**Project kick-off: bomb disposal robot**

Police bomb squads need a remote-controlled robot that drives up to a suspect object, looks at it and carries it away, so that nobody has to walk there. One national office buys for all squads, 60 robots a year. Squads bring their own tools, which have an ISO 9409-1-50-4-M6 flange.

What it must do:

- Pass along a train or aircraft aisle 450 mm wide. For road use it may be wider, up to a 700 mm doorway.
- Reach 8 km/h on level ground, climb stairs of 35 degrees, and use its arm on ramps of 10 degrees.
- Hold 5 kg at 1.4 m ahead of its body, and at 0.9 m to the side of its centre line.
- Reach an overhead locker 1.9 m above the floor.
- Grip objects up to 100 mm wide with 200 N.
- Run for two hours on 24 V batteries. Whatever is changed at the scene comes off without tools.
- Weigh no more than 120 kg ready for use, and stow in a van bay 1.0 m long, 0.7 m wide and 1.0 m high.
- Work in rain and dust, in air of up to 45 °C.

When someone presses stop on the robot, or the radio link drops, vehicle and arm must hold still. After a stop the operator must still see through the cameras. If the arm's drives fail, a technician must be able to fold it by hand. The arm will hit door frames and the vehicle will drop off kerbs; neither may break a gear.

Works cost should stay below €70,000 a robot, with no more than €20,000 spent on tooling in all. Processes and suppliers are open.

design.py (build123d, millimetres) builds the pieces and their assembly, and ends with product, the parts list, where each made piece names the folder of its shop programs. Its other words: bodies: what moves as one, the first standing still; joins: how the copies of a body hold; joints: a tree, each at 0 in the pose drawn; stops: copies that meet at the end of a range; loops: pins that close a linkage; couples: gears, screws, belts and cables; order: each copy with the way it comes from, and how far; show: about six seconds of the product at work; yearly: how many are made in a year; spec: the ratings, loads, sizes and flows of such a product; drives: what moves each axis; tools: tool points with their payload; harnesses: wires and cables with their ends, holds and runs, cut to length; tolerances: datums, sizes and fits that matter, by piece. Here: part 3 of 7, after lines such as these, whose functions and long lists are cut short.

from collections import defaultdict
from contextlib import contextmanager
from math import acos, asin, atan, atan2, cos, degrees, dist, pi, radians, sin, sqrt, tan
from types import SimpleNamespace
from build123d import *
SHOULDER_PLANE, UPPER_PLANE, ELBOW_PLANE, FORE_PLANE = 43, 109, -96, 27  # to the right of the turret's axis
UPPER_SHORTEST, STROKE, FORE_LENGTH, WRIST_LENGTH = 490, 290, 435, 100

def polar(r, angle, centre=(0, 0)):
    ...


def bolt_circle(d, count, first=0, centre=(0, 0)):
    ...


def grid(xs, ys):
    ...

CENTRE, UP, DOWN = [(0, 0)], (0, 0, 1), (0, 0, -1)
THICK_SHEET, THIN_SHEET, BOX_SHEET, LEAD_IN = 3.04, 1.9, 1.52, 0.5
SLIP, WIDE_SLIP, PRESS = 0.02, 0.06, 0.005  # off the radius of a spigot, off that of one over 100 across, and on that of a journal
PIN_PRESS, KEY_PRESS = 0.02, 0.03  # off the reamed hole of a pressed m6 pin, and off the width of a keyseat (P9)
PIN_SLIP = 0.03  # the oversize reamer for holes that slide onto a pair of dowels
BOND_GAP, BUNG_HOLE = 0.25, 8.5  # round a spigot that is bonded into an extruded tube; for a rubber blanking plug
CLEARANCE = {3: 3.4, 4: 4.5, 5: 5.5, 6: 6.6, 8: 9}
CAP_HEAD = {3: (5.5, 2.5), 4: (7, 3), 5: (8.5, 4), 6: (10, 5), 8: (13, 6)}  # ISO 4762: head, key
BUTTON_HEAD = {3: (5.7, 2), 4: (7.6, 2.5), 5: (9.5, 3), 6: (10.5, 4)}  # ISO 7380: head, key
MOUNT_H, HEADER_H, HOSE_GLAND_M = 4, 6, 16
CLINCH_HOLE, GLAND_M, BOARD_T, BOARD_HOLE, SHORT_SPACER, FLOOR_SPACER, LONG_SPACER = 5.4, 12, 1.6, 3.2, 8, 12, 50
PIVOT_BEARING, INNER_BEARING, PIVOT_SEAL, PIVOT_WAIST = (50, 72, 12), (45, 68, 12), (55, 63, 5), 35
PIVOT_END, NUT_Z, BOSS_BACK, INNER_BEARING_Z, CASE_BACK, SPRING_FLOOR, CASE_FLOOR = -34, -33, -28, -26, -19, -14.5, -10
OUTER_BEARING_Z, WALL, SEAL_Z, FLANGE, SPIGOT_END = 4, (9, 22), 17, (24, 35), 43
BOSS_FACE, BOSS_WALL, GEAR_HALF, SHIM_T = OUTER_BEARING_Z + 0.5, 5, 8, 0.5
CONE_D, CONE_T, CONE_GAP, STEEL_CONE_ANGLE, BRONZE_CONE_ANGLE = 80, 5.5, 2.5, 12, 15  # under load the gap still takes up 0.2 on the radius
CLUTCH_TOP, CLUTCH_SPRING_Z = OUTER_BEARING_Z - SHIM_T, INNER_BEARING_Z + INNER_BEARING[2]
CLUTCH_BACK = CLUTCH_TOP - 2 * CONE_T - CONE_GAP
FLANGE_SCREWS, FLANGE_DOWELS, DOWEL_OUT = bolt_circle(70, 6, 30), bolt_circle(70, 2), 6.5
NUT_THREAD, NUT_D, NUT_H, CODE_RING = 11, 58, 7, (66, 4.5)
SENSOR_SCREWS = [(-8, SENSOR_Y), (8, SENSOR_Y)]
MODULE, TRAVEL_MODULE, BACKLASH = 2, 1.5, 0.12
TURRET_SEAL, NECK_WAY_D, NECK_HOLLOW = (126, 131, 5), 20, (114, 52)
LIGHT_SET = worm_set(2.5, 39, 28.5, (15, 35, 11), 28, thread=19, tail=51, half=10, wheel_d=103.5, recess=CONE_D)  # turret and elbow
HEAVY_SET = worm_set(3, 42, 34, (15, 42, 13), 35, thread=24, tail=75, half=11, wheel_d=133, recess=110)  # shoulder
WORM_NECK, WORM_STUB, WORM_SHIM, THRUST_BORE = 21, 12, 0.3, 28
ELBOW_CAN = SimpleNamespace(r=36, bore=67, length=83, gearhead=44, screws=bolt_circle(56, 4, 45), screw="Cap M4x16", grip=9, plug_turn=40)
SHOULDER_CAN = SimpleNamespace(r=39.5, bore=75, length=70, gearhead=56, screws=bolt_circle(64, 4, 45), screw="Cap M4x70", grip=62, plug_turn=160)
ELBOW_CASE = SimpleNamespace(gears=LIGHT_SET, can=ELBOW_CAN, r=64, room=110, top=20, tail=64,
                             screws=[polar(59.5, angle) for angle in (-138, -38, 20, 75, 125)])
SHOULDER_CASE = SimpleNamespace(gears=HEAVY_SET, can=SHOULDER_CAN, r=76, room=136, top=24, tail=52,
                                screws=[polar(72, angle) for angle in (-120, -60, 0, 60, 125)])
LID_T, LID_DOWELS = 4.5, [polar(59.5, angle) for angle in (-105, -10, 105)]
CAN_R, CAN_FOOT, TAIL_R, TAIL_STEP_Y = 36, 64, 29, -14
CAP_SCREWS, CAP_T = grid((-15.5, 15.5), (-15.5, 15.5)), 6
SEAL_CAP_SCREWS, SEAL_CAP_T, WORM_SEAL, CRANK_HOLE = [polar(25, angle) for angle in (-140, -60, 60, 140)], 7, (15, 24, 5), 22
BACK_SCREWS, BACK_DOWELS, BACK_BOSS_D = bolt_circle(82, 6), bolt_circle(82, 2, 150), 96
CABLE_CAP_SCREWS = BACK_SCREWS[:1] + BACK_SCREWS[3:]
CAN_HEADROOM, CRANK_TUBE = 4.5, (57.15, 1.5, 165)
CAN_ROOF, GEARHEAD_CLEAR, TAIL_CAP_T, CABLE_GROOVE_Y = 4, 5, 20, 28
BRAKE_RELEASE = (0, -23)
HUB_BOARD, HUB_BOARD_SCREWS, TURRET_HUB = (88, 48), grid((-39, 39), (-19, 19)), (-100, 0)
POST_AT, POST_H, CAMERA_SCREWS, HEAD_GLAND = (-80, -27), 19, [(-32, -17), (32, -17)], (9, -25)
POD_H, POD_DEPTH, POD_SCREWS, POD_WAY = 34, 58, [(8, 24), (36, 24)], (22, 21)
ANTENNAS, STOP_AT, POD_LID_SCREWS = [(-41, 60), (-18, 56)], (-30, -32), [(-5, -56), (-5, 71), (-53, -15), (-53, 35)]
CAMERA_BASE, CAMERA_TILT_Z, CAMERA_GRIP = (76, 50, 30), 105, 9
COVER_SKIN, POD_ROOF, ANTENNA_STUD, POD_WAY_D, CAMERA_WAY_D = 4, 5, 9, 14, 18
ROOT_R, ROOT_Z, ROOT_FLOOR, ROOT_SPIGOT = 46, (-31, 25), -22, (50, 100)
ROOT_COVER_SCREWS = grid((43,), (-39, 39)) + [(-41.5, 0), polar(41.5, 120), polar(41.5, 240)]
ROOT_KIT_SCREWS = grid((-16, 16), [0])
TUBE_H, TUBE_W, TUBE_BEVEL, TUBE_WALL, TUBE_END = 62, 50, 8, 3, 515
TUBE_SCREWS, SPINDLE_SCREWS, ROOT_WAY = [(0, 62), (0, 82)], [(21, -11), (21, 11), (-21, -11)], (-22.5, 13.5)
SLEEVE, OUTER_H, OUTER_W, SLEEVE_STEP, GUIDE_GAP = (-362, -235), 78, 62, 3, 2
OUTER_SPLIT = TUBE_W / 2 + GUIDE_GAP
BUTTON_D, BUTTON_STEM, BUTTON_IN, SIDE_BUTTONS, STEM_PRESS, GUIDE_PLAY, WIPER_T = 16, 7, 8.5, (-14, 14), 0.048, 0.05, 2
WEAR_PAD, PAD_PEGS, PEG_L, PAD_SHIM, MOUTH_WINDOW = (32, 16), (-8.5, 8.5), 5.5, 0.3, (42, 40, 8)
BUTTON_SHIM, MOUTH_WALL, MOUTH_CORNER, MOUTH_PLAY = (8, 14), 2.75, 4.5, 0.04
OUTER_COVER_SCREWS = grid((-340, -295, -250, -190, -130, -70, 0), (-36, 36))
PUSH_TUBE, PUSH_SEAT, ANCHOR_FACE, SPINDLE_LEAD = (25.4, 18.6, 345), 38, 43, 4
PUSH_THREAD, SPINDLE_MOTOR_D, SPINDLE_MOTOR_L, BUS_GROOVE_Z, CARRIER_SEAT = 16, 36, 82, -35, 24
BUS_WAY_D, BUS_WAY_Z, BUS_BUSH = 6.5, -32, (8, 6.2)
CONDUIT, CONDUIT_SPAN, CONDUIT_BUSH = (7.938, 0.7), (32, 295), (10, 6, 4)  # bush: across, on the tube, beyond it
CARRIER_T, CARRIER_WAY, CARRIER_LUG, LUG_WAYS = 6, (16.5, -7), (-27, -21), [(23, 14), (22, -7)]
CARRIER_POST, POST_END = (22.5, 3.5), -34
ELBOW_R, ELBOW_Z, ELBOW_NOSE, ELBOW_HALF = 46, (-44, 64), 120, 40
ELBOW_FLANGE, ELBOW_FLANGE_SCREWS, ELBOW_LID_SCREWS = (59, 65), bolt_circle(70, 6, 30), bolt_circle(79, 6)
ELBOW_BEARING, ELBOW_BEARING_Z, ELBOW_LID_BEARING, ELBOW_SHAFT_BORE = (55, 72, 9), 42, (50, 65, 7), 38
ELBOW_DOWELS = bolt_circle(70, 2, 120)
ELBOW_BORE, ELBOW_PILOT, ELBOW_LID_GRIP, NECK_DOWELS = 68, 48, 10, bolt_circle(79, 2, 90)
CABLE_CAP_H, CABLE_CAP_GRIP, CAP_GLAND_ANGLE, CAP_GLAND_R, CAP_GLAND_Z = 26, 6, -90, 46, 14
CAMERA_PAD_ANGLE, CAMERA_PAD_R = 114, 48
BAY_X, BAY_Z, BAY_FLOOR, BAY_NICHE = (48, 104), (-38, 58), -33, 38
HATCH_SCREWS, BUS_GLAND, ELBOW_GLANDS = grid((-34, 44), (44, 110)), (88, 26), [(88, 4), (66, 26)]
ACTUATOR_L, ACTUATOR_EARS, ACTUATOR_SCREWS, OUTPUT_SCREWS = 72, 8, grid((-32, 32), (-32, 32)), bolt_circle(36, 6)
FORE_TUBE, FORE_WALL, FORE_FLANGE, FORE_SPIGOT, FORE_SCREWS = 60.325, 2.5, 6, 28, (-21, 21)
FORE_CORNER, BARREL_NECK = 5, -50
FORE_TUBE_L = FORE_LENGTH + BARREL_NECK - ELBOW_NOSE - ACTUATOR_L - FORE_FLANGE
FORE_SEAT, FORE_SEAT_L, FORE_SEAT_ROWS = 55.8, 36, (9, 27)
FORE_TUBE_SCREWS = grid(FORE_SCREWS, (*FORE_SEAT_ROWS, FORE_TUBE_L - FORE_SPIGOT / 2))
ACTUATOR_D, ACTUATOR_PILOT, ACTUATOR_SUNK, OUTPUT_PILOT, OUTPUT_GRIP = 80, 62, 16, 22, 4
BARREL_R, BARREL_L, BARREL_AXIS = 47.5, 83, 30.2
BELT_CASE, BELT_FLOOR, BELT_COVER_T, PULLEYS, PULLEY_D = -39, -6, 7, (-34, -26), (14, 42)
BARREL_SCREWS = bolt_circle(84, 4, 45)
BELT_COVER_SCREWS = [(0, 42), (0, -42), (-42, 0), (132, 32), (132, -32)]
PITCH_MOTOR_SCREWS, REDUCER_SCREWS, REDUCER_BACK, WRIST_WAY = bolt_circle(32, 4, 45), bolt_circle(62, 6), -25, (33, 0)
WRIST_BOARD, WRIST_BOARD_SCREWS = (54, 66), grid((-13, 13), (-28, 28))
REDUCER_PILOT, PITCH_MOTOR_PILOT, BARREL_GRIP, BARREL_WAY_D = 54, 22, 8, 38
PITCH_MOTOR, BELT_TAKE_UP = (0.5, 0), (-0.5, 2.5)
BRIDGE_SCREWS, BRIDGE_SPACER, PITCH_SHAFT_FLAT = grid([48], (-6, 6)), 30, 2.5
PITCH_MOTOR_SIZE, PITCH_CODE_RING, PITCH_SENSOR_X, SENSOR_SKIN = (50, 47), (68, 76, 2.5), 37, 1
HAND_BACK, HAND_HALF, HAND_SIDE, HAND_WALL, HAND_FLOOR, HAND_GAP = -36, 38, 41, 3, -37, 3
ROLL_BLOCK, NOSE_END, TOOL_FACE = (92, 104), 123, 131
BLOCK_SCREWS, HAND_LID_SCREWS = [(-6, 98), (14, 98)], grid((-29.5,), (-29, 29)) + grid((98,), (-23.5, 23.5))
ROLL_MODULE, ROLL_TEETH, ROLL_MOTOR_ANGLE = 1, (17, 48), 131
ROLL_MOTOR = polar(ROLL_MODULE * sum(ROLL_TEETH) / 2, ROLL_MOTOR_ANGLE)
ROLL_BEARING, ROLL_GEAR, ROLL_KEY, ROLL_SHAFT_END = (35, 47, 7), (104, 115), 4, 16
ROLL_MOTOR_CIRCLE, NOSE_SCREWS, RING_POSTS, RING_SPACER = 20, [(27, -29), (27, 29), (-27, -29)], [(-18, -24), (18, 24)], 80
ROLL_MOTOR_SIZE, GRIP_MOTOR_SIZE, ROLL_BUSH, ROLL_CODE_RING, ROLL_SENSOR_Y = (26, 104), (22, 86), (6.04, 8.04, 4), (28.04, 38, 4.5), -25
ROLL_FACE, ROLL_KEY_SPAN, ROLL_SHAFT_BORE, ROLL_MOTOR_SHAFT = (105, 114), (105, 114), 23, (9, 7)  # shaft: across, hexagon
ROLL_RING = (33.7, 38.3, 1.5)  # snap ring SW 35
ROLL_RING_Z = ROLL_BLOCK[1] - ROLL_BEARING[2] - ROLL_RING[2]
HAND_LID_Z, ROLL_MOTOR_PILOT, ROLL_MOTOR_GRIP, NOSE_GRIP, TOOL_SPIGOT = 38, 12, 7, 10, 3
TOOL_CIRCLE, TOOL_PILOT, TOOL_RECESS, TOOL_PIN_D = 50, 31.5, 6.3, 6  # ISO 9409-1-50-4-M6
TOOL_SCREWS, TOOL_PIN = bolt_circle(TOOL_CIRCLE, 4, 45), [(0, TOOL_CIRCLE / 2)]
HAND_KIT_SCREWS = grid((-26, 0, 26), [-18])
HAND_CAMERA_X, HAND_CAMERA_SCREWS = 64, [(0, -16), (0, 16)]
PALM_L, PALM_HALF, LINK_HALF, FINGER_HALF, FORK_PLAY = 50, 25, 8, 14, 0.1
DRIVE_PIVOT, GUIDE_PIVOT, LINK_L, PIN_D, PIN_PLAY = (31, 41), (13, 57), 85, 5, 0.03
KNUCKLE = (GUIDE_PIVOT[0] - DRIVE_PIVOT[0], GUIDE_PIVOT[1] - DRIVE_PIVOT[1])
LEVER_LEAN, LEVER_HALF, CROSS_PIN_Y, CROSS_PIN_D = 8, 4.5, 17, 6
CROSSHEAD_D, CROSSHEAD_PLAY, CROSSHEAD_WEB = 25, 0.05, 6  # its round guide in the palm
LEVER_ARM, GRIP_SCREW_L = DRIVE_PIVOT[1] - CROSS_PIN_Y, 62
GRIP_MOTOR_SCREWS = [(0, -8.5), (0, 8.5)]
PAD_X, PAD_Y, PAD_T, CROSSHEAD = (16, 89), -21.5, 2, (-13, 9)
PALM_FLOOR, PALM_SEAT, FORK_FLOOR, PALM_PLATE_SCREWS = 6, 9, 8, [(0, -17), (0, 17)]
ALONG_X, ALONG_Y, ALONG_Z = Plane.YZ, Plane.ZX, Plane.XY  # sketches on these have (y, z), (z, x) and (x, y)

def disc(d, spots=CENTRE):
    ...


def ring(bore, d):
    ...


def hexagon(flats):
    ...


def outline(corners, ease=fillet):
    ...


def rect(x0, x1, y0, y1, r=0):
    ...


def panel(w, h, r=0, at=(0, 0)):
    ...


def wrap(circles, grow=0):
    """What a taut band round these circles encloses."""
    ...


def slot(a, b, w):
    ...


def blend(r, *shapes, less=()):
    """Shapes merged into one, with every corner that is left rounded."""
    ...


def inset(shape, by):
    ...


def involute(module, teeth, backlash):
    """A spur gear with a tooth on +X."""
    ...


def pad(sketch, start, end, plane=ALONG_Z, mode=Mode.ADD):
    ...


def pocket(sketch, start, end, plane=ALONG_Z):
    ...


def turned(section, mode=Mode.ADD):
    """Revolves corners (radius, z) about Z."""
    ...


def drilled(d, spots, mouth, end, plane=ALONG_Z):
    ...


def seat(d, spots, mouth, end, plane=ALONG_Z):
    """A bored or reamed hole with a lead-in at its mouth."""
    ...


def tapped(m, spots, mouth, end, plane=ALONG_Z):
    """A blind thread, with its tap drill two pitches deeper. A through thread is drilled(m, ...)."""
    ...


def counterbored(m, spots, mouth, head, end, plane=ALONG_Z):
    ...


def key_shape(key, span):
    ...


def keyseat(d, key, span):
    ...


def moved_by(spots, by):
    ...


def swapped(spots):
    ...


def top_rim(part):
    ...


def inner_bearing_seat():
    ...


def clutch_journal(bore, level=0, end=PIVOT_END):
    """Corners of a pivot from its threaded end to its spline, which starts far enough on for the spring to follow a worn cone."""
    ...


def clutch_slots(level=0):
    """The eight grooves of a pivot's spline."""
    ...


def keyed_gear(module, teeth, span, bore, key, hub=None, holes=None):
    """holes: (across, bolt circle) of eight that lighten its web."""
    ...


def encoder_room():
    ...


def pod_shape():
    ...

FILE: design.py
def make_rear_pod():
    """Carries the antennas and the stop button behind the head. X is forward, Z up."""
    with BuildPart() as pod:
        pad(pod_shape(), 0, POD_H)
        chamfer(top_rim(pod), 1)
        pocket(rect(-48, -9, -50, 68, 9), 0, POD_H - ANTENNA_STUD)
        pocket(rect(-48, -9, -50, 48, 9), 0, POD_H - POD_ROOF)
        drilled(8, ANTENNAS, POD_H, POD_H - ANTENNA_STUD)
        drilled(22.3, [STOP_AT], POD_H, POD_H - POD_ROOF)  # IEC 60947-5-1 panel hole
        tapped(3, POD_LID_SCREWS, 0, 8)
        drilled(5, POD_SCREWS, 0, -9, ALONG_X)
        drilled(POD_WAY_D, [POD_WAY], 0, -9, ALONG_X)
    return pod.part


def make_pod_lid():
    with BuildPart() as lid:
        pad(pod_shape(), -THIN_SHEET, 0)
        drilled(CLEARANCE[3], POD_LID_SCREWS, -THIN_SHEET, 0)
    return lid.part


def make_camera_post():
    with BuildPart() as post:
        pad(wrap([(*CAMERA_SCREWS[0], 6), (*CAMERA_SCREWS[1], 6), (0, 0, 20)]), 0, POST_H)
        drilled(CLEARANCE[4], CAMERA_SCREWS, 0, POST_H)
        drilled(CAMERA_WAY_D, CENTRE, 0, POST_H)
    return post.part


# ======================================================================== Shoulder and elbow drives

def worm_housing_shape(case):
    with BuildSketch() as sketch:
        Circle(case.r)
        add(rect(case.gears.x, 0, -case.tail, CAN_FOOT))
        if case.r > CAN_FOOT:
            fillet(sketch.vertices().sort_by_distance((0, CAN_FOOT, 0))[0], 10)
    return sketch.sketch


def worm_housing(case):
    """A drum for the wheel, and a barrel for the worm and its bearings."""
    x, bore, axis = case.gears.x, case.gears.bearing[1], [(0, case.gears.x)]
    face = blend(0, disc(2 * case.r + 1), rect(x + CAN_R, 0, -case.r - 1, case.r + 1))
    pad(worm_housing_shape(case), -CAN_R, CAN_R)
    pad(blend(0, disc(2 * CAN_R, axis), less=[rect(-case.r, case.r, x, 0)]), -case.tail, CAN_FOOT, ALONG_Y)
    pocket(face, CAN_R, case.top)
    pocket(face, -CAN_R, -case.top)
    pocket(blend(7, rect(x + CAN_R, case.r + 9, -case.r - 9, case.r + 9), less=[disc(BACK_BOSS_D)]), -case.top, CASE_BACK)
    pad(disc(BACK_BOSS_D), CASE_BACK, BOSS_BACK)
    seat(case.room, CENTRE, case.top, SPRING_FLOOR)
    inner_bearing_seat()
    tapped(4, case.screws, case.top, case.top - 7)
    seat(bore, axis, -case.tail, CAN_FOOT, ALONG_Y)
    pocket(rect(-CAN_R, CAN_R, x, x + case.can.r + 0.5), CAN_FOOT, case.r + 1, ALONG_Y)
    seat(case.can.gearhead, axis, CAN_FOOT, case.gears.journal + GEARHEAD_CLEAR - 0.5, ALONG_Y)
    tapped(4, moved_by(case.can.screws, axis[0]), CAN_FOOT, CAN_FOOT - 9, ALONG_Y)


def make_worm_case():
    tail, top = -ELBOW_CASE.tail, ELBOW_CASE.top
    with BuildPart() as case:
        worm_housing(ELBOW_CASE)
        drilled(6, CABLE_CAP_SCREWS, BOSS_BACK, SPRING_FLOOR)
        seat(5 - PIN_PRESS, LID_DOWELS, top, top - 9)
        tapped(4, moved_by(CAP_SCREWS, (0, LIGHT_SET.x)), tail, tail + 8, ALONG_Y)
    return case.part


def make_shoulder_case():
    """Its barrel is slimmer below, and ends short, so that a spanner reaches the worm's tail above the turret's neck."""
    x, tail = HEAVY_SET.x, -SHOULDER_CASE.tail
    slim = blend(0, rect(-40, 40, x - 40, x + CAN_R), less=[slot((0, x), (0, 0), 2 * TAIL_R)])
    with BuildPart() as case:
        worm_housing(SHOULDER_CASE)
        pocket(slim, tail, TAIL_STEP_Y, ALONG_Y)
        pocket(rect(x, x + TAIL_R + 0.5, -SHOULDER_CASE.r, tail), -CAN_R, CAN_R)
        pocket(panel(2 * CAN_R, 9, at=(x, CABLE_GROOVE_Y)), CAN_R, CAN_R - 6)
        drilled(6, BACK_SCREWS, BOSS_BACK, SPRING_FLOOR)
        seat(6 + PIN_SLIP, BACK_DOWELS, BOSS_BACK, SPRING_FLOOR)
        tapped(4, moved_by(swapped(SEAL_CAP_SCREWS), (0, x)), tail, tail + 10.5, ALONG_Y)
    return case.part


def worm_lid(case, bearing, outside):
    """outside: the corners from the flange's face round to the bore."""
    bore, spigot, shoulder, clear = bearing[1] / 2, case.room / 2 - WIDE_SLIP, OUTER_BEARING_Z + bearing[2], case.gears.half + 3
    turned([(PIVOT_SEAL[1] / 2, shoulder), (bore, shoulder), (bore, BOSS_FACE, LEAD_IN), (bore + BOSS_WALL, BOSS_FACE), (bore + BOSS_WALL, clear),
            (49, clear), (49, case.top - 3), (spigot, case.top - 3, LEAD_IN), (spigot, case.top), (case.r, case.top),
            (case.r, case.top + LID_T, 0.5), *outside])
    drilled(CLEARANCE[4], case.screws, case.top, case.top + LID_T)


def make_shoulder_lid():
    with BuildPart() as lid:
        worm_lid(SHOULDER_CASE, PIVOT_BEARING, [(44, SHOULDER_CASE.top + LID_T, 0.5), (44, WALL[1]), (PIVOT_SEAL[1] / 2, WALL[1], LEAD_IN)])
    return lid.part


def make_elbow_lid():
    """The elbow's torque passes through it, by three dowels from the case and two into the housing."""
    neck, pilot, face = ELBOW_Z[0] - ELBOW_PLANE, ELBOW_BORE / 2 - SLIP, ELBOW_CASE.top + LID_T
    with BuildPart() as lid:
        worm_lid(ELBOW_CASE, ELBOW_LID_BEARING,
                 [(ELBOW_R - 1, face), (ELBOW_R - 1, neck, 0.5), (pilot, neck), (pilot, neck + 3, LEAD_IN), (PIVOT_SEAL[1] / 2, neck + 3)])
        counterbored(5, ELBOW_LID_SCREWS, BOSS_FACE, neck - ELBOW_LID_GRIP, neck)
        seat(5, LID_DOWELS, ELBOW_CASE.top, face)
        seat(5 + PIN_SLIP, NECK_DOWELS, neck, neck - 7)
    return lid.part

def thrust_spigot(case):
    """Corners of the spigot that takes a worm's thrust, through the shim that sets its end play."""
    r, reach = case.gears.bearing[1] / 2 - SLIP, case.tail - case.gears.journal - WORM_SHIM
    return [(r, 0), (r, reach, LEAD_IN), (THRUST_BORE / 2, reach), (THRUST_BORE / 2, 0), (0, 0)]


def make_tail_cap():
    rim = CRANK_TUBE[0] / 2 - CRANK_TUBE[1] - BOND_GAP / 2
    with BuildPart() as cap:
        turned([(0, -TAIL_CAP_T), (rim, -TAIL_CAP_T, 0.5), (rim, 0), *thrust_spigot(ELBOW_CASE)])
        drilled(CRANK_HOLE, CENTRE, -TAIL_CAP_T, 0)
        counterbored(4, CAP_SCREWS, -TAIL_CAP_T, -CAP_T, 0)
    return cap.part


def make_seal_cap():
    """The shoulder worm's tail comes out through its seal."""
    with BuildPart() as cap:
        turned([(0, -SEAL_CAP_T), (TAIL_R, -SEAL_CAP_T, 0.5), (TAIL_R, 0), *thrust_spigot(SHOULDER_CASE)])
        drilled(WORM_SEAL[1] - 4, CENTRE, -SEAL_CAP_T, 0)
        seat(WORM_SEAL[1], CENTRE, -SEAL_CAP_T, WORM_SEAL[2] - SEAL_CAP_T)
        drilled(CLEARANCE[4], SEAL_CAP_SCREWS, -SEAL_CAP_T, 0)
    return cap.part


def motor_can(can):
    """Under the plug in its roof lies the screw that lifts the brake when the arm is wound by hand."""
    bore, roof, band = can.bore / 2, can.length - CAN_ROOF, can.length - 18
    with BuildPart() as part:
        turned([(bore, 0, 1), (can.r, 0, 0.5), (can.r, band), (can.r - 0.8, band), (can.r - 0.8, band + 3), (can.r, band + 3),
                (can.r, can.length, 3), (8.25, can.length), (8.25, roof), (bore, roof)])
        drilled(BUNG_HOLE, [BRAKE_RELEASE], can.length, roof)
    return part.part


def make_shoulder_can():
    return motor_can(SHOULDER_CAN)


def make_elbow_can():
    return motor_can(ELBOW_CAN)


def make_crank_tube():
    """Guides the hand crank onto the elbow worm's tail."""
    d, wall, length = CRANK_TUBE
    with BuildPart() as tube:
        pad(ring(d - 2 * wall, d), 0, length)
    return tube.part


# ======================================================================== Upper arm

def tube_corners(less=0):
    """The inner tube's bevelled section (y, z), or a section that lies so far inside it."""
    y, z, bevel = TUBE_H / 2 - less, TUBE_W / 2 - less, TUBE_BEVEL - less * (1 - tan(pi / 8))
    quarter = [(y, z - bevel), (y - bevel, z), (bevel - y, z), (-y, z - bevel)]
    return quarter + [(-a, -b) for a, b in quarter]


def root_shape():
    x = ROOT_SPIGOT[0] - 5
    return wrap([(0, 0, ROOT_R), (x, 5 - ROOT_R, 5), (x, ROOT_R - 5, 5)])


def make_arm_root():
    (left, right), (start, end) = ROOT_Z, ROOT_SPIGOT
    flat = TUBE_H / 2 - TUBE_WALL
    with BuildPart() as root:
        pad(root_shape(), left + 2, right)
        pad(disc(84), left, left + 2)
        pad(outline(tube_corners(TUBE_WALL + BOND_GAP)), start, end, ALONG_X)
        chamfer(root.faces().sort_by(Axis.X)[-1].edges(), 1)
        drilled(72, CENTRE, right, ROOT_FLOOR)
        seat(PIVOT_BEARING[0], CENTRE, left, ROOT_FLOOR)
        counterbored(8, FLANGE_SCREWS, right, ROOT_FLOOR, left)
        seat(8 + PIN_SLIP, FLANGE_DOWELS, left, left + DOWEL_OUT + 0.5)
        tapped(4, ROOT_COVER_SCREWS, right, right - 9)
        drilled(SPINDLE_MOTOR_D + 0.5, CENTRE, end, 25, ALONG_X)
        drilled(8.1, [ROOT_WAY], end, 20, ALONG_X)
        tapped(4, SPINDLE_SCREWS, end, end - 9, ALONG_X)
        for side in (-1, 1):
            tapped(5, TUBE_SCREWS, side * flat, side * (flat - 7), ALONG_Y)
    return root.part


def make_root_cover():
    with BuildPart() as cover:
        pad(root_shape(), 0, THICK_SHEET)
        drilled(CLEARANCE[4], ROOT_COVER_SCREWS, 0, THICK_SHEET)
        drilled(CLINCH_HOLE, ROOT_KIT_SCREWS, 0, THICK_SHEET)
    return cover.part


def mouth_seat(less=0):
    """The milled seat (y, z) in the inner tube's mouth, or a section that lies so far inside it."""
    return outline([(y, z, MOUTH_CORNER - less) for y, z in tube_corners(MOUTH_WALL + less)])


def make_inner_tube():
    button = TUBE_END - BUTTON_IN
    with BuildPart() as tube:
        pad(outline(tube_corners()), ROOT_SPIGOT[0], TUBE_END, ALONG_X)
        pocket(outline(tube_corners(TUBE_WALL)), ROOT_SPIGOT[0], TUBE_END, ALONG_X)
        pocket(mouth_seat(), TUBE_END, button - BUTTON_IN, ALONG_X)
        drilled(CLEARANCE[5], TUBE_SCREWS, -TUBE_H, TUBE_H, ALONG_Y)
        drilled(BUTTON_STEM, grid(PAD_PEGS, [button]), -TUBE_H, TUBE_H, ALONG_Y)
        drilled(BUTTON_STEM, grid([button], SIDE_BUTTONS), -TUBE_W, TUBE_W)
    return tube.part


def make_mouth_frame():
    """Backs the tube's walls under the wear pads, whose pegs keep it in its milled seat."""
    with BuildPart() as frame:
        pad(mouth_seat(MOUTH_PLAY), -BUTTON_IN, BUTTON_IN)
        chamfer(frame.faces().sort_by(Axis.Z)[0].edges(), LEAD_IN)
        pocket(panel(*MOUTH_WINDOW), -BUTTON_IN, BUTTON_IN)
        for side in (-1, 1):
            drilled(BUTTON_STEM + 0.2, grid(PAD_PEGS, [0]), side * TUBE_H / 2, side * (TUBE_H / 2 - PEG_L), ALONG_X)
    return frame.part


def make_wear_pad():
    """A pair at the tube's tip and a pair in the sleeve, 80 apart at full stroke, where each bears 1,900 N: 4 MPa."""
    with BuildPart() as part:
        pad(disc(BUTTON_STEM + 2 * STEM_PRESS, grid(PAD_PEGS, [0])), -PEG_L, 0)
        chamfer(part.edges().group_by(Axis.Z)[0], LEAD_IN)
        pad(panel(*WEAR_PAD, 2), 0, GUIDE_GAP - PAD_SHIM - GUIDE_PLAY)
        chamfer(top_rim(part), LEAD_IN)
    return part.part


def make_pad_shim():
    """Chosen at fitting; a thicker one takes up a pad's wear."""
    with BuildPart() as shim:
        pad(panel(*WEAR_PAD, 2), 0, PAD_SHIM)
        drilled(BUTTON_STEM + 0.2, grid(PAD_PEGS, [0]), 0, PAD_SHIM)
    return shim.part


def make_wear_button():
    """They guide the tube's sides, and are greased. A shim of 0.1 to 0.5 under each sets the play to suit the tube."""
    head, stem = GUIDE_GAP - PAD_SHIM - GUIDE_PLAY, BUTTON_STEM / 2 + STEM_PRESS
    with BuildPart() as button:
        turned([(0, -2.8), (stem, -2.8, 0.4), (stem, 0), (BUTTON_D / 2, 0), (BUTTON_D / 2, head, 0.5), (0, head)])
    return button.part


def make_wiper():
    with BuildPart() as wiper:
        pad(panel(OUTER_H + 2 * SLEEVE_STEP - 2, OUTER_W + 2 * SLEEVE_STEP - 2, 4), 0, WIPER_T)
        pocket(outline(tube_corners(0.3)), 0, WIPER_T)  # its lip is drawn free, into the tube
    return wiper.part


def outer_arm_shape():
    sleeve = OUTER_H / 2 + SLEEVE_STEP
    upper = [(0, OUTER_H / 2, 0), (SLEEVE[1] + 8, OUTER_H / 2, 10), (SLEEVE[1], sleeve, 2), (SLEEVE[0], sleeve, 2)]
    return blend(20, disc(2 * ELBOW_R), outline(upper + [(x, -y, r) for x, y, r in reversed(upper)]))


def make_outer_arm():
    """A channel from the sleeve to the elbow, open to the right; X from the elbow's axis."""
    left, boss, half = -OUTER_W / 2, ELBOW_FLANGE[1] - UPPER_PLANE, TUBE_H / 2 + GUIDE_GAP
    button = SLEEVE[0] + BUTTON_IN
    room = [(SLEEVE[0] - 1, -half), (26, -half, 7), (PUSH_SEAT, -17, 7), (PUSH_SEAT, 17, 7), (26, half, 7), (SLEEVE[0] - 1, half)]
    groove = blend(2, disc(ELBOW_PILOT + 2), slot((0, 0), (PUSH_SEAT - 8, 0), 15))
    with BuildPart() as arm:
        pad(outer_arm_shape(), left - SLEEVE_STEP, OUTER_SPLIT)
        pocket(rect(SLEEVE[1], 50, -50, 50), left - SLEEVE_STEP, left)
        pad(disc(2 * ELBOW_R - 1), left, boss)
        pocket(outline(room), OUTER_SPLIT, -OUTER_SPLIT)
        seat(ELBOW_PILOT, CENTRE, boss, BUS_GROOVE_Z)
        tapped(6, ELBOW_FLANGE_SCREWS, boss, boss + 12)
        seat(6 - PIN_PRESS, ELBOW_DOWELS, boss, boss + 12)
        tapped(3, OUTER_COVER_SCREWS, OUTER_SPLIT, OUTER_SPLIT - 8)
        drilled(BUTTON_STEM, grid(PAD_PEGS, [button]), -50, 50, ALONG_Y)
        drilled(BUTTON_STEM, grid([button], SIDE_BUTTONS), 0, -50)
        pocket(groove, -OUTER_SPLIT, BUS_GROOVE_Z)  # leads the bus round the inner tube's end
        drilled(20.5, CENTRE, ELBOW_R, PUSH_SEAT, ALONG_X)
        pocket(rect(ANCHOR_FACE, 60, -30, 30), OUTER_SPLIT, -14)
    return arm.part


def make_outer_arm_cover():
    """Closes the channel; a hollow rib stiffens it."""
    face, rib_top = OUTER_W / 2 - OUTER_SPLIT, 20
    rib = rect(SLEEVE[1] + 6, 12, -6, 30, 10)
    with BuildPart() as cover:
        pad(outer_arm_shape(), 0, face + SLEEVE_STEP)
        pocket(rect(SLEEVE[1], 50, -50, 50), face + SLEEVE_STEP, face)
        pad(rib, face, rib_top)
        chamfer(top_rim(cover), 2)
        pocket(inset(rib, 3), 0, rib_top - 3)
        counterbored(3, OUTER_COVER_SCREWS, face + SLEEVE_STEP, face, 0)
        drilled(BUTTON_STEM, grid([SLEEVE[0] + BUTTON_IN], SIDE_BUTTONS), 0, rib_top)
    return cover.part


def make_push_tube():
    d, bore, length = PUSH_TUBE
    with BuildPart() as tube:  # M20 x 1.5 in both ends
        pad(ring(bore, d), 0, length)
        pocket(ring(CARRIER_SEAT, d), 0, CARRIER_T)
        drilled(20, CENTRE, 0, PUSH_THREAD)
        drilled(20, CENTRE, length, length - PUSH_THREAD)
    return tube.part


def make_bus_conduit():
    """Keeps the bus off the turning spindle."""
    d, wall = CONDUIT
    with BuildPart() as tube:
        pad(ring(d - 2 * wall, d), *CONDUIT_SPAN)
    return tube.part


def make_bus_carrier():
    """Shut in between the nut's collar and the push tube's shoulder. Its lug holds the moving end of the bus's rolling loop, in the
    tube's corner and so far back that the loop stays behind the mouth frame. Its tongue keeps the loop off the spindle."""
    lug, tongue = wrap([(*way, 4.3) for way in LUG_WAYS]), (0, 15, 5.5)
    with BuildPart() as carrier:
        pad(wrap([(0, 0, 15), (*CARRIER_WAY, 5), (*CARRIER_POST, 4), tongue]), 0, CARRIER_T)
        pad(disc(8, [CARRIER_POST]), POST_END, 0)
        pad(lug, *CARRIER_LUG)
        seat(CARRIER_SEAT + 0.1, CENTRE, CARRIER_T, 0)
        seat(BUS_WAY_D, LUG_WAYS, CARRIER_LUG[1], CARRIER_LUG[0])
        drilled(BUS_WAY_D, [CARRIER_WAY], 0, CARRIER_T)
    return carrier.part


# ======================================================================== Elbow and forearm

def make_elbow_shaft():
    journal, land, shoulder = PIVOT_BEARING[0] / 2, ELBOW_BEARING[0] / 2 + PRESS, OUTER_BEARING_Z + ELBOW_LID_BEARING[2]
    under, face = (z - ELBOW_PLANE for z in ELBOW_FLANGE)
    pilot, race = ELBOW_PILOT / 2 - SLIP, ELBOW_BEARING_Z + ELBOW_BEARING[2] - ELBOW_PLANE
    end = UPPER_PLANE - OUTER_SPLIT - ELBOW_PLANE
    with BuildPart() as shaft:
        turned([*clutch_journal(ELBOW_SHAFT_BORE), (journal, shoulder), (land - 1, shoulder), (land - 1, shoulder + 6),
                (journal, shoulder + 10), (journal, race - 16), (land, race - 11), (land, race), (29, race), (29, under), (41, under, 0.5),
                (41, face, 0.5), (pilot, face), (pilot, end, LEAD_IN), (ELBOW_SHAFT_BORE / 2, end, LEAD_IN)])
        drilled(BUS_BUSH[0], [(0, UPPER_PLANE + BUS_WAY_Z - ELBOW_PLANE)], pilot + 1, 0, ALONG_X)
        drilled(CLEARANCE[6], ELBOW_FLANGE_SCREWS, under, face)
        seat(6 + PIN_SLIP, ELBOW_DOWELS, face, under)
        clutch_slots()
    return shaft.part


CAMERA_PAD = Plane(Pos(0, 0, FORE_PLANE) * Rot(0, 0, CAMERA_PAD_ANGLE - 90) * Pos(0, CAMERA_PAD_R) * Rot(-90, 0, 0))


def make_elbow_housing():
    left, right = ELBOW_Z
    nose = rect(0, ELBOW_NOSE, -ELBOW_HALF, ELBOW_HALF, 2)
    camera_pad = Rot(0, 0, CAMERA_PAD_ANGLE - 90) * rect(-CAMERA_BASE[0] / 2, CAMERA_BASE[0] / 2, 0, CAMERA_PAD_R, 1)
    with BuildPart() as housing:
        pad(blend(8, disc(2 * ELBOW_R), nose), left, right)
        pad(blend(8, disc(2 * ELBOW_R), nose, camera_pad), FORE_PLANE - CAMERA_BASE[1] / 2, right)
        seat(ELBOW_BORE, CENTRE, left, right)
        drilled(85, CENTRE, right, ELBOW_FLANGE[0] - 7)
        seat(ELBOW_BEARING[1], CENTRE, ELBOW_FLANGE[0] - 7, ELBOW_BEARING_Z)
        tapped(5, swapped(ELBOW_LID_SCREWS), left, left + 12)
        seat(5 - PIN_PRESS, swapped(NECK_DOWELS), left, left + 8)
        pocket(rect(*BAY_Z, *BAY_X, 8), ELBOW_HALF, BAY_FLOOR, ALONG_Y)
        pocket(rect(-28, 38, BAY_NICHE, BAY_X[1], 8), ELBOW_HALF, BAY_FLOOR, ALONG_Y)
        tapped(3, HATCH_SCREWS, ELBOW_HALF, ELBOW_HALF - 5.5, ALONG_Y)
        drilled(3, moved_by(HUB_BOARD_SCREWS, (sum(BAY_Z) / 2, sum(BAY_X) / 2)), -ELBOW_HALF, BAY_FLOOR, ALONG_Y)
        drilled(GLAND_M, ELBOW_GLANDS, left, BAY_Z[0] + 2)
        drilled(HOSE_GLAND_M, [BUS_GLAND], left, BAY_Z[0] + 2)
        seat(ACTUATOR_PILOT, [(0, FORE_PLANE)], ELBOW_NOSE, BAY_X[1] - 1, ALONG_X)
        tapped(5, moved_by(ACTUATOR_SCREWS, (0, FORE_PLANE)), ELBOW_NOSE, ELBOW_NOSE - 9.5, ALONG_X)
        tapped(4, CAMERA_SCREWS, 0, -9, CAMERA_PAD)
    return housing.part


def make_elbow_hatch():
    with BuildPart() as hatch:
        pad(rect(ELBOW_Z[0] + 1, ELBOW_Z[1] - 1, BAY_NICHE - 5, ELBOW_NOSE - 1, 4), 0, THIN_SHEET)
        drilled(CLEARANCE[3], HATCH_SCREWS, 0, THIN_SHEET)
    return hatch.part


def make_cable_cap():
    """Covers the elbow's encoder and turns the bus out to its gland; the joint face is at z = 0."""
    way = Plane(Rot(0, 0, CAP_GLAND_ANGLE) * ALONG_X.location)
    with BuildPart() as cap:
        pad(blend(3, disc(100), less=[Rot(0, 0, CAP_GLAND_ANGLE) * rect(CAP_GLAND_R, 60, -40, 40)]), 0, -CABLE_CAP_H)
        chamfer(cap.faces().sort_by(Axis.Z)[0].edges(), 1.5)
        pocket(encoder_room(), 0, 3 - CABLE_CAP_H)
        counterbored(6, CABLE_CAP_SCREWS, -CABLE_CAP_H, -CABLE_CAP_GRIP, 0)
        drilled(HOSE_GLAND_M, [(0, -CAP_GLAND_Z)], CAP_GLAND_R, 30, way)
    return cap.part


def forearm_section(less=0):
    return panel(FORE_TUBE - 2 * less, FORE_TUBE - 2 * less, FORE_CORNER - less)


def forearm_seat():
    return panel(FORE_SEAT, FORE_SEAT, FORE_CORNER)


def make_forearm_flange():
    """A close fit in the tube's milled seat, and only screwed: the tube draws off it, and bares the screws in the actuator's output."""
    end, flat = FORE_FLANGE + FORE_SEAT_L - 0.5, FORE_TUBE / 2
    with BuildPart() as flange:
        pad(forearm_section(), 0, FORE_FLANGE)
        pad(inset(forearm_seat(), SLIP), FORE_FLANGE, end)
        chamfer(top_rim(flange), 1)
        drilled(48, CENTRE, end, OUTPUT_GRIP)
        seat(OUTPUT_PILOT, CENTRE, 0, OUTPUT_GRIP)
        drilled(CLEARANCE[5], OUTPUT_SCREWS, 0, OUTPUT_GRIP)
        for side in (-1, 1):
            tapped(5, grid(FORE_SCREWS, [FORE_FLANGE + row for row in FORE_SEAT_ROWS]), side * flat, side * (flat - 11), ALONG_X)
    return flange.part


def make_forearm_tube():
    with BuildPart() as tube:
        pad(forearm_section(), 0, FORE_TUBE_L)
        pocket(forearm_section(FORE_WALL), 0, FORE_TUBE_L)
        pocket(forearm_seat(), 0, FORE_SEAT_L)
        drilled(CLEARANCE[5], FORE_TUBE_SCREWS, -FORE_TUBE, FORE_TUBE, ALONG_X)
    return tube.part


# ======================================================================== Wrist and hand

def make_wrist_barrel():
    end, flat = BARREL_NECK - FORE_SPIGOT, FORE_TUBE / 2
    neck = blend(10, disc(2 * BARREL_R), rect(end - 20, 0, -flat, flat))
    with BuildPart() as barrel:
        pad(disc(2 * BARREL_R), 0, BARREL_L)
        pad(blend(0, neck, less=[rect(end - 30, BARREL_NECK, -50, 50)]), 0, 2 * BARREL_AXIS)
        pad(Pos(0, BARREL_AXIS) * forearm_section(FORE_WALL + BOND_GAP), BARREL_NECK, end, ALONG_X)
        chamfer(barrel.faces().sort_by(Axis.X)[0].edges(), 1)
        pocket(blend(6.5, disc(2 * BARREL_R - 6), less=[disc(12, bolt_circle(87, 4, 45))]), 0, BARREL_L)
        drilled(BARREL_WAY_D, [(0, BARREL_AXIS)], end, -36, ALONG_X)
        tapped(4, BARREL_SCREWS, 0, 10)
        tapped(4, BARREL_SCREWS, BARREL_L, BARREL_L - 8)
        for side in (-1, 1):
            tapped(5, [(BARREL_AXIS + z, end + FORE_SPIGOT / 2) for z in FORE_SCREWS], side * flat, side * (flat - 11), ALONG_Y)
    return barrel.part


def belt_case_shape():
    return blend(20, disc(2 * BARREL_R), rect(0, WRIST_LENGTH + 40, -40, 40, 12))


def belt_room():
    return slot((0, 0), (WRIST_LENGTH, 0), 73)


def make_belt_case():
    axis = (WRIST_LENGTH, 0)
    with BuildPart() as case:
        pad(belt_case_shape(), BELT_CASE, 0)
        pocket(belt_room(), BELT_CASE, BELT_FLOOR)
        seat(REDUCER_PILOT, [axis], BELT_FLOOR, 0)
        drilled(4, moved_by(REDUCER_SCREWS, axis), BELT_FLOOR, 0)
        for (x, y), width in [((0, 0), PITCH_MOTOR_PILOT + 0.1)] + [(spot, CLEARANCE[3]) for spot in PITCH_MOTOR_SCREWS]:
            pocket(slot((x + BELT_TAKE_UP[0], y), (x + BELT_TAKE_UP[1], y), width), 0, BELT_FLOOR)  # the motor slides to tension the belt
        drilled(3, WRIST_BOARD_SCREWS + BRIDGE_SCREWS, 0, BELT_FLOOR)
        drilled(16, [WRIST_WAY], 0, BELT_FLOOR)
        counterbored(4, BARREL_SCREWS, BELT_CASE, -BARREL_GRIP, 0)
        tapped(3, BELT_COVER_SCREWS, BELT_CASE, BELT_CASE + 7)
    return case.part


def make_belt_cover():
    with BuildPart() as cover:
        pad(belt_case_shape(), 0, -BELT_COVER_T)
        chamfer(cover.faces().sort_by(Axis.Z)[0].edges(), 2)
        pocket(belt_room(), 0, 2 - BELT_COVER_T)
        drilled(CLEARANCE[3], BELT_COVER_SCREWS, 0, -BELT_COVER_T)
    return cover.part


def make_cable_bridge():
    """Carries the hand's wires over the large pulley."""
    x = BRIDGE_SCREWS[0][0]
    with BuildPart() as bridge:
        pad(blend(2, panel(10, 21, 3, (x, 0)), rect(x, WRIST_LENGTH - 10, -4.5, 4.5)), 0, THIN_SHEET)
        drilled(CLEARANCE[3], BRIDGE_SCREWS, 0, THIN_SHEET)
    return bridge.part


def make_wrist_cap():
    with BuildPart() as cap:
        pad(disc(2 * BARREL_R), 0, THICK_SHEET)
        drilled(CLEARANCE[4], BARREL_SCREWS, 0, THICK_SHEET)
    return cap.part


def hand_shape():
    return outline([(HAND_BACK, -HAND_HALF, 14), (ROLL_BLOCK[1], -HAND_HALF), (ROLL_BLOCK[1], HAND_HALF), (HAND_BACK, HAND_HALF, 14)])


def make_hand_housing():
    inner = HAND_HALF - HAND_WALL
    with BuildPart() as housing:
        pad(hand_shape(), -HAND_SIDE, HAND_LID_Z)
        pocket(rect(HAND_BACK + 5, 2 * ROLL_BLOCK[1], -inner, inner, 21), HAND_LID_Z, HAND_FLOOR)
        drilled(26, [(PITCH_SENSOR_X, 0)], HAND_FLOOR, SENSOR_SKIN - HAND_SIDE)  # the pitch sensor reads through this skin
        seat(OUTPUT_PILOT, CENTRE, -HAND_SIDE, HAND_FLOOR)
        drilled(CLEARANCE[5], OUTPUT_SCREWS, -HAND_SIDE, HAND_FLOOR)
        tapped(3, HAND_LID_SCREWS[:2], HAND_LID_Z, HAND_LID_Z - 6.5)
        drilled(CLEARANCE[4], BLOCK_SCREWS, -HAND_HALF, HAND_HALF, ALONG_Y)
        drilled(3, [(y, HAND_CAMERA_X + x) for x, y in HAND_CAMERA_SCREWS], HAND_HALF, inner, ALONG_Y)
        drilled(3, HAND_KIT_SCREWS, -HAND_HALF, 8 - HAND_HALF, ALONG_Y)
        drilled(12, [(0, HAND_CAMERA_X)], HAND_HALF, inner, ALONG_Y)
    return housing.part


def make_hand_lid():
    with BuildPart() as lid:
        pad(hand_shape(), 0, THICK_SHEET)
        drilled(CLEARANCE[3], HAND_LID_SCREWS, 0, THICK_SHEET)
    return lid.part


def make_roll_block():
    (back, front), half = ROLL_BLOCK, HAND_HALF - HAND_WALL
    with BuildPart() as block:
        pad(rect(SLIP - half, half - SLIP, HAND_FLOOR, HAND_LID_Z, 2), back, front)
        seat(ROLL_BEARING[1], CENTRE, front, front - ROLL_BEARING[2])
        drilled(41, CENTRE, back, front)
        seat(ROLL_MOTOR_PILOT, [ROLL_MOTOR], back, front)
        counterbored(3, bolt_circle(ROLL_MOTOR_CIRCLE, 2, ROLL_MOTOR_ANGLE + 90, ROLL_MOTOR), front, back + ROLL_MOTOR_GRIP, back)
        drilled(5, NOSE_SCREWS, front, back)
        drilled(3, RING_POSTS + [(x, ROLL_SENSOR_Y) for x, _ in SENSOR_SCREWS], back, front)
        tapped(3, HAND_LID_SCREWS[2:], HAND_LID_Z, HAND_LID_Z - 6, ALONG_Y)
        for side in (-1, 1):
            tapped(4, BLOCK_SCREWS, side * half, side * (half - 6.5), ALONG_X)
    return block.part


def make_hand_nose():
    back, floor = ROLL_GEAR
    with BuildPart() as nose:
        pad(panel(2 * HAND_HALF, 2 * HAND_SIDE, 4), back, NOSE_END)
        chamfer(top_rim(nose), 3)
        pocket(blend(2, disc(53), disc(22, [ROLL_MOTOR])), back, floor)
        seat(ROLL_BEARING[1], CENTRE, floor, floor + ROLL_BEARING[2])
        seat(8, [ROLL_MOTOR], floor, floor + ROLL_BUSH[2] + 1)
        drilled(41, CENTRE, back, NOSE_END)
        counterbored(5, NOSE_SCREWS, NOSE_END, back + NOSE_GRIP, back)
    return nose.part


def make_roll_shaft():
    r, bore, shoulder = ROLL_BEARING[0] / 2, ROLL_SHAFT_BORE / 2, ROLL_GEAR[1] + ROLL_BEARING[2]
    with BuildPart() as shaft:  # its flange: ISO 9409-1-50-4-M6
        turned([(bore, ROLL_SHAFT_END, LEAD_IN), (14, ROLL_SHAFT_END, 0.5), (14, ROLL_BLOCK[0]), (r, ROLL_BLOCK[0], 1), (r, shoulder),
                (19.3, shoulder), (19.3, NOSE_END + 1), (31.5, NOSE_END + 1, 0.5), (31.5, TOOL_FACE, 0.5), (TOOL_PILOT / 2, TOOL_FACE, LEAD_IN),
                (TOOL_PILOT / 2, TOOL_FACE - TOOL_RECESS), (bore, TOOL_FACE - TOOL_RECESS)])
        drilled(6, TOOL_SCREWS, TOOL_FACE, NOSE_END)
        seat(TOOL_PIN_D, TOOL_PIN, TOOL_FACE, NOSE_END)
        keyseat(2 * r, ROLL_KEY, ROLL_KEY_SPAN)
        pocket(ring(ROLL_RING[0], 2 * r), ROLL_RING_Z - 0.1, ROLL_RING_Z + ROLL_RING[2])
    return shaft.part


def make_roll_gear():
    return keyed_gear(ROLL_MODULE, ROLL_TEETH[1], ROLL_FACE, ROLL_BEARING[0], ROLL_KEY)


def make_roll_pinion():
    """It sits on a hexagon, between the gearhead's bearing and a bush in the nose."""
    with BuildPart() as pinion:
        pad(involute(ROLL_MODULE, ROLL_TEETH[0], BACKLASH), *ROLL_FACE)
        pocket(hexagon(ROLL_MOTOR_SHAFT[1]), *ROLL_FACE)
    return pinion.part


# ======================================================================== Gripper

def both_sides(*spots):
    return [(x, side * y) for x, y in spots for side in (1, -1)]


def make_palm():
    fork, waist = LINK_HALF + FORK_PLAY, 30
    with BuildPart() as palm:
        pad(outline([(0, -66, 4), (20, -66, 6), (PALM_L, -33, 4), (PALM_L, 33, 4), (20, 66, 6), (0, 66, 4)]), -PALM_HALF, PALM_HALF)
        pad(disc(TOOL_PILOT - 2 * SLIP), 0, -TOOL_SPIGOT, ALONG_X)
        chamfer(palm.faces().sort_by(Axis.X)[0].edges(), LEAD_IN)
        for side, face in grid((-1, 1), (-1, 1)):
            pocket(rect(0, PALM_L, side * waist, side * 70), face * PALM_HALF, face * FINGER_HALF)
        pocket(blend(3, panel(140, 2 * fork), disc(CROSSHEAD_D)), PALM_L, PALM_FLOOR, ALONG_X)
        drilled(9, CENTRE, -TOOL_SPIGOT, PALM_FLOOR, ALONG_X)
        drilled(CLEARANCE[3], swapped(GRIP_MOTOR_SCREWS), -TOOL_SPIGOT, PALM_FLOOR, ALONG_X)
        counterbored(6, TOOL_SCREWS, PALM_L, PALM_SEAT, 0, ALONG_X)
        seat(TOOL_PIN_D - PIN_PRESS, swapped(TOOL_PIN), 0, PALM_FLOOR, ALONG_X)
        tapped(4, PALM_PLATE_SCREWS, PALM_L, PALM_L - 11, ALONG_X)
        seat(PIN_D - PIN_PRESS, both_sides(DRIVE_PIVOT, GUIDE_PIVOT), FINGER_HALF, -FINGER_HALF)
    return palm.part


def make_palm_plate():
    """The crosshead's stop, on which the grip finds its zero."""
    with BuildPart() as plate:
        pad(panel(58, 2 * PALM_HALF, 3), 0, THICK_SHEET)
        drilled(CLEARANCE[4], PALM_PLATE_SCREWS, 0, THICK_SHEET)
    return plate.part

def make_crosshead():
    """Its round middle slides in the palm, and keeps the moment of a load on one finger off the screw."""
    fork = LEVER_HALF + FORK_PLAY
    with BuildPart() as head:
        pad(blend(2.5, panel(2 * (CROSS_PIN_Y + 7), 2 * LINK_HALF), disc(CROSSHEAD_D - 2 * CROSSHEAD_PLAY)), *CROSSHEAD, ALONG_X)
        chamfer(head.faces().filter_by(Axis.X).edges(), LEAD_IN)
        for side in (-1, 1):
            pocket(rect(side * CROSSHEAD_WEB, side * 30, -fork, fork, 2.5), *CROSSHEAD, ALONG_X)
        drilled(8, CENTRE, *CROSSHEAD, ALONG_X)
        seat(CROSS_PIN_D - PIN_PRESS, both_sides((0, CROSS_PIN_Y)), LINK_HALF, -LINK_HALF)
    return head.part


def link_bar():
    pad(slot((0, 0), (LINK_L, 0), 11), -LINK_HALF, LINK_HALF)
    seat(PIN_D + PIN_PLAY, [(0, 0), (LINK_L, 0)], LINK_HALF, -LINK_HALF)


def make_guide_link():
    with BuildPart() as link:
        link_bar()
    return link.part


def make_drive_link():
    """The crosshead's pin runs in the slot of its lever."""
    angle = -90 - LEVER_LEAN
    near, far = polar(LEVER_ARM - 0.5, angle), polar(LEVER_ARM + 2.5, angle)
    with BuildPart() as link:
        pad(slot((0, 0), far, 12), -LEVER_HALF, LEVER_HALF)
        pocket(slot(near, far, CROSS_PIN_D + 0.06), -LEVER_HALF, LEVER_HALF)
        link_bar()
    return link.part


def make_finger():
    heel, tip = PAD_X
    corners = [(-29, 15, 7), (heel - 3, PAD_Y, 3), (tip, PAD_Y, 1), (tip, PAD_Y + 7, 3), (62, -2, 10), (16, -2, 8), (-18, 27, 7)]
    with BuildPart() as finger:
        pad(outline(corners), -FINGER_HALF, FINGER_HALF)
        pocket(panel(80, 2 * (LINK_HALF + FORK_PLAY)), -40, FORK_FLOOR, ALONG_X)
        seat(PIN_D - PIN_PRESS, [(0, 0), KNUCKLE], FINGER_HALF, -FINGER_HALF)
    return finger.part


def make_finger_pad():
    with BuildPart() as rubber:
        pad(rect(1 - FINGER_HALF, FINGER_HALF - 1, PAD_X[0], PAD_X[1] - 1, 2), 0, PAD_T)
    return rubber.part


# ======================================================================== Bought: standard parts

def screw_shank(m, length):
    return [(0, -length), (m / 2, -length, min(0.12 * m, 0.6)), (m / 2, 0)]


def make_cap_screw(m, length):
    head, key = CAP_HEAD[m]
    with BuildPart() as screw:
        turned(screw_shank(m, length) + [(head / 2, 0), (head / 2, m, m / 10), (0, m)])
        pocket(hexagon(key), m, 0.45 * m)
    return screw.part


def make_button_screw(m, length):
    (head, key), top = BUTTON_HEAD[m], 0.55 * m
    with BuildPart() as screw:
        turned(screw_shank(m, length) + [(head / 2, 0), (head / 2, 0.2 * top), (0.4 * head, 0.65 * top), (0.6 * key, top), (0, top)])
        pocket(hexagon(key), top, 0.3 * top)
    return screw.part


def make_set_screw(m, length, key):
    with BuildPart() as screw:
        turned(screw_shank(m, length) + [(0, 0)])
        pocket(hexagon(key), 0, -0.4 * length)
    return screw.part


def make_washer(bore, d, thickness):
    with BuildPart() as washer:
        pad(ring(bore, d), 0, thickness)
    return washer.part


def make_snap_ring(bore, d, thickness):
    with BuildPart() as part:
        pad(ring(bore, d), 0, thickness)
        pocket(rect(0, d, -2, 2), 0, thickness)
    return part.part


def make_shaft_seal(bore, d, width):
    heel, lip, rim = bore / 2 + 0.5, bore / 2 - 0.5, d / 2 + 0.12
    with BuildPart() as seal:  # lip and rim are drawn free, into shaft and bore
        turned([(heel, 0), (rim, 0), (rim, width), (heel, width), (lip, 0.7 * width), (lip, 0.4 * width)])
    return seal.part


def make_turret_seal():
    bore, d, width = TURRET_SEAL
    with BuildPart() as seal:  # its lip is drawn free, 0.3 into the neck's skirt
        turned([(bore / 2, 0), (d / 2 - 0.5, 0), (d / 2 + 0.3, 1), (d / 2 + 0.3, 2.5), (d / 2 - 1, width), (bore / 2, width)])
    return seal.part


def make_nut(m, flats, height):
    with BuildPart() as nut:
        pad(hexagon(flats), 0, height)
        drilled(m, CENTRE, 0, height)
    return nut.part


def make_lock_nut(m, d):
    with BuildPart() as nut:
        turned([(m / 2, 0), (d / 2, 0), (d / 2, NUT_H - 1), (m / 2 + 3, NUT_H - 1), (m / 2 + 3, NUT_H), (m / 2, NUT_H)])
        drilled(3.2, bolt_circle((m + d) / 2, 4, 45), 0, 4)
    return nut.part


def make_clinch_nut():
    with BuildPart() as nut:
        pad(ring(4, CLINCH_HOLE), -0.9, 0)
        pad(ring(4, 7.9), 0, 2)
    return nut.part


def make_dowel(d, length):
    with BuildPart() as pin:
        turned([(0, 0), (d / 2, 0, d / 10), (d / 2, length, d / 10), (0, length)])
    return pin.part


def make_key(key, span, square_end=False):
    """DIN 6885 A or AB, lying along Z on the plane x = 0."""
    with BuildPart() as part:
        pad(key_shape(key, span), 0, key, ALONG_X)
        if square_end:
            pad(rect(-key / 2, key / 2, span[0], span[0] + key / 2), 0, key, ALONG_X)
    return part.part


def make_spacer(length, stud=5):
    with BuildPart() as spacer:
        pad(hexagon(5.5), 0, length)
        drilled(3, CENTRE, length, length - 6.5 if stud else 0)
        if stud:
            pad(disc(3), 0, -stud)
    return spacer.part


def bearing_ring(seat_d, land_d, race_d, width):
    with BuildPart() as part:
        turned([(seat_d / 2, 0), (land_d / 2, 0), (land_d / 2, width / 4), (race_d / 2, width / 4), (race_d / 2, 3 * width / 4),
                (land_d / 2, 3 * width / 4), (land_d / 2, width), (seat_d / 2, width)])
    return part.part


def make_inner_ring(bore, d, width):
    """With the row of balls as a plain band."""
    return bearing_ring(bore, bore + 0.32 * (d - bore), bore + 0.8 * (d - bore) - 0.04, width)


def make_outer_ring(bore, d, width):
    return bearing_ring(d, bore + 0.68 * (d - bore), bore + 0.8 * (d - bore), width)


def make_disc_spring(thickness):
    bore, rim, height = INNER_BEARING[0] / 2 + 0.2, CONE_D / 2 - 1, CLUTCH_BACK - CLUTCH_SPRING_Z
    with BuildPart() as spring:
        turned([(bore, 0), (bore + 1.5, 0), (rim, height - thickness), (rim, height), (rim - 1.5, height), (bore, thickness)])
    return spring.part


def make_o_ring(bore, cord):
    with BuildPart() as part:
        Torus((bore + cord) / 2, cord / 2)
    return part.part


def make_gland():
    with BuildPart() as gland:
        turned([(2.8, -8), (6, -8), (6, 5.5), (8.3, 5.5), (8.3, 17), (6, 22), (2.8, 22)])
        pad(blend(0, hexagon(15), less=[disc(8)]), 0, 3.5)
    return gland.part


def make_hose_gland():
    """Grips and seals on the outside of a corrugated hose."""
    r = HOSE_GLAND_M / 2
    with BuildPart() as gland:
        turned([(4.5, -8), (r, -8), (r, 5.5), (9.3, 5.5), (9.3, 22, 1.5), (5.8, 22), (5.8, 2), (4.5, 2)])
        pad(blend(0, hexagon(19), less=[disc(14)]), 0, 3.5)
    return gland.part


def make_bus_bush():
    bore, r, length = BUS_WAY_D / 2, BUS_BUSH[0] / 2 - SLIP, BUS_BUSH[1]
    with BuildPart() as bush:
        turned([(bore, -length, 0.3), (r + 1, -length), (r + 1, 0.8 - length), (r, 0.8 - length), (r, 0), (bore, 0, 0.3)])
    return bush.part


def make_conduit_bush():
    """Its bell mouth eases the bus out of the conduit."""
    (d, sleeve, nose), bore, tube = CONDUIT_BUSH, BUS_WAY_D / 2, CONDUIT[0] / 2 + SLIP
    with BuildPart() as bush:
        revolve(Plane.XZ * outline([(tube, -sleeve), (d / 2, -sleeve), (d / 2, nose), (bore, nose, 1.5), (bore, 0), (tube, 0)]), Axis.Z)
    return bush.part


def make_tie_mount():
    with BuildPart() as mount:
        pad(panel(13, 13, 1.5), 0, 1.2)
        pad(panel(8, 5), 0, MOUNT_H)
        pocket(panel(4, 6), 1.2, MOUNT_H - 1.2)
    return mount.part


def make_vent():
    with BuildPart() as vent:
        turned([(0, -10), (6, -10), (6, 0), (9.5, 0), (9.5, 14, 2), (0, 14)])
    return vent.part


def make_grease_nipple():
    with BuildPart() as nipple:
        turned(screw_shank(5, 5.5) + [(0, 0)])
        pad(Rot(0, 0, 30) * hexagon(7), 0, 3)
        turned([(0, 1), (2.5, 3), (0, 3)], Mode.SUBTRACT)
    return nipple.part
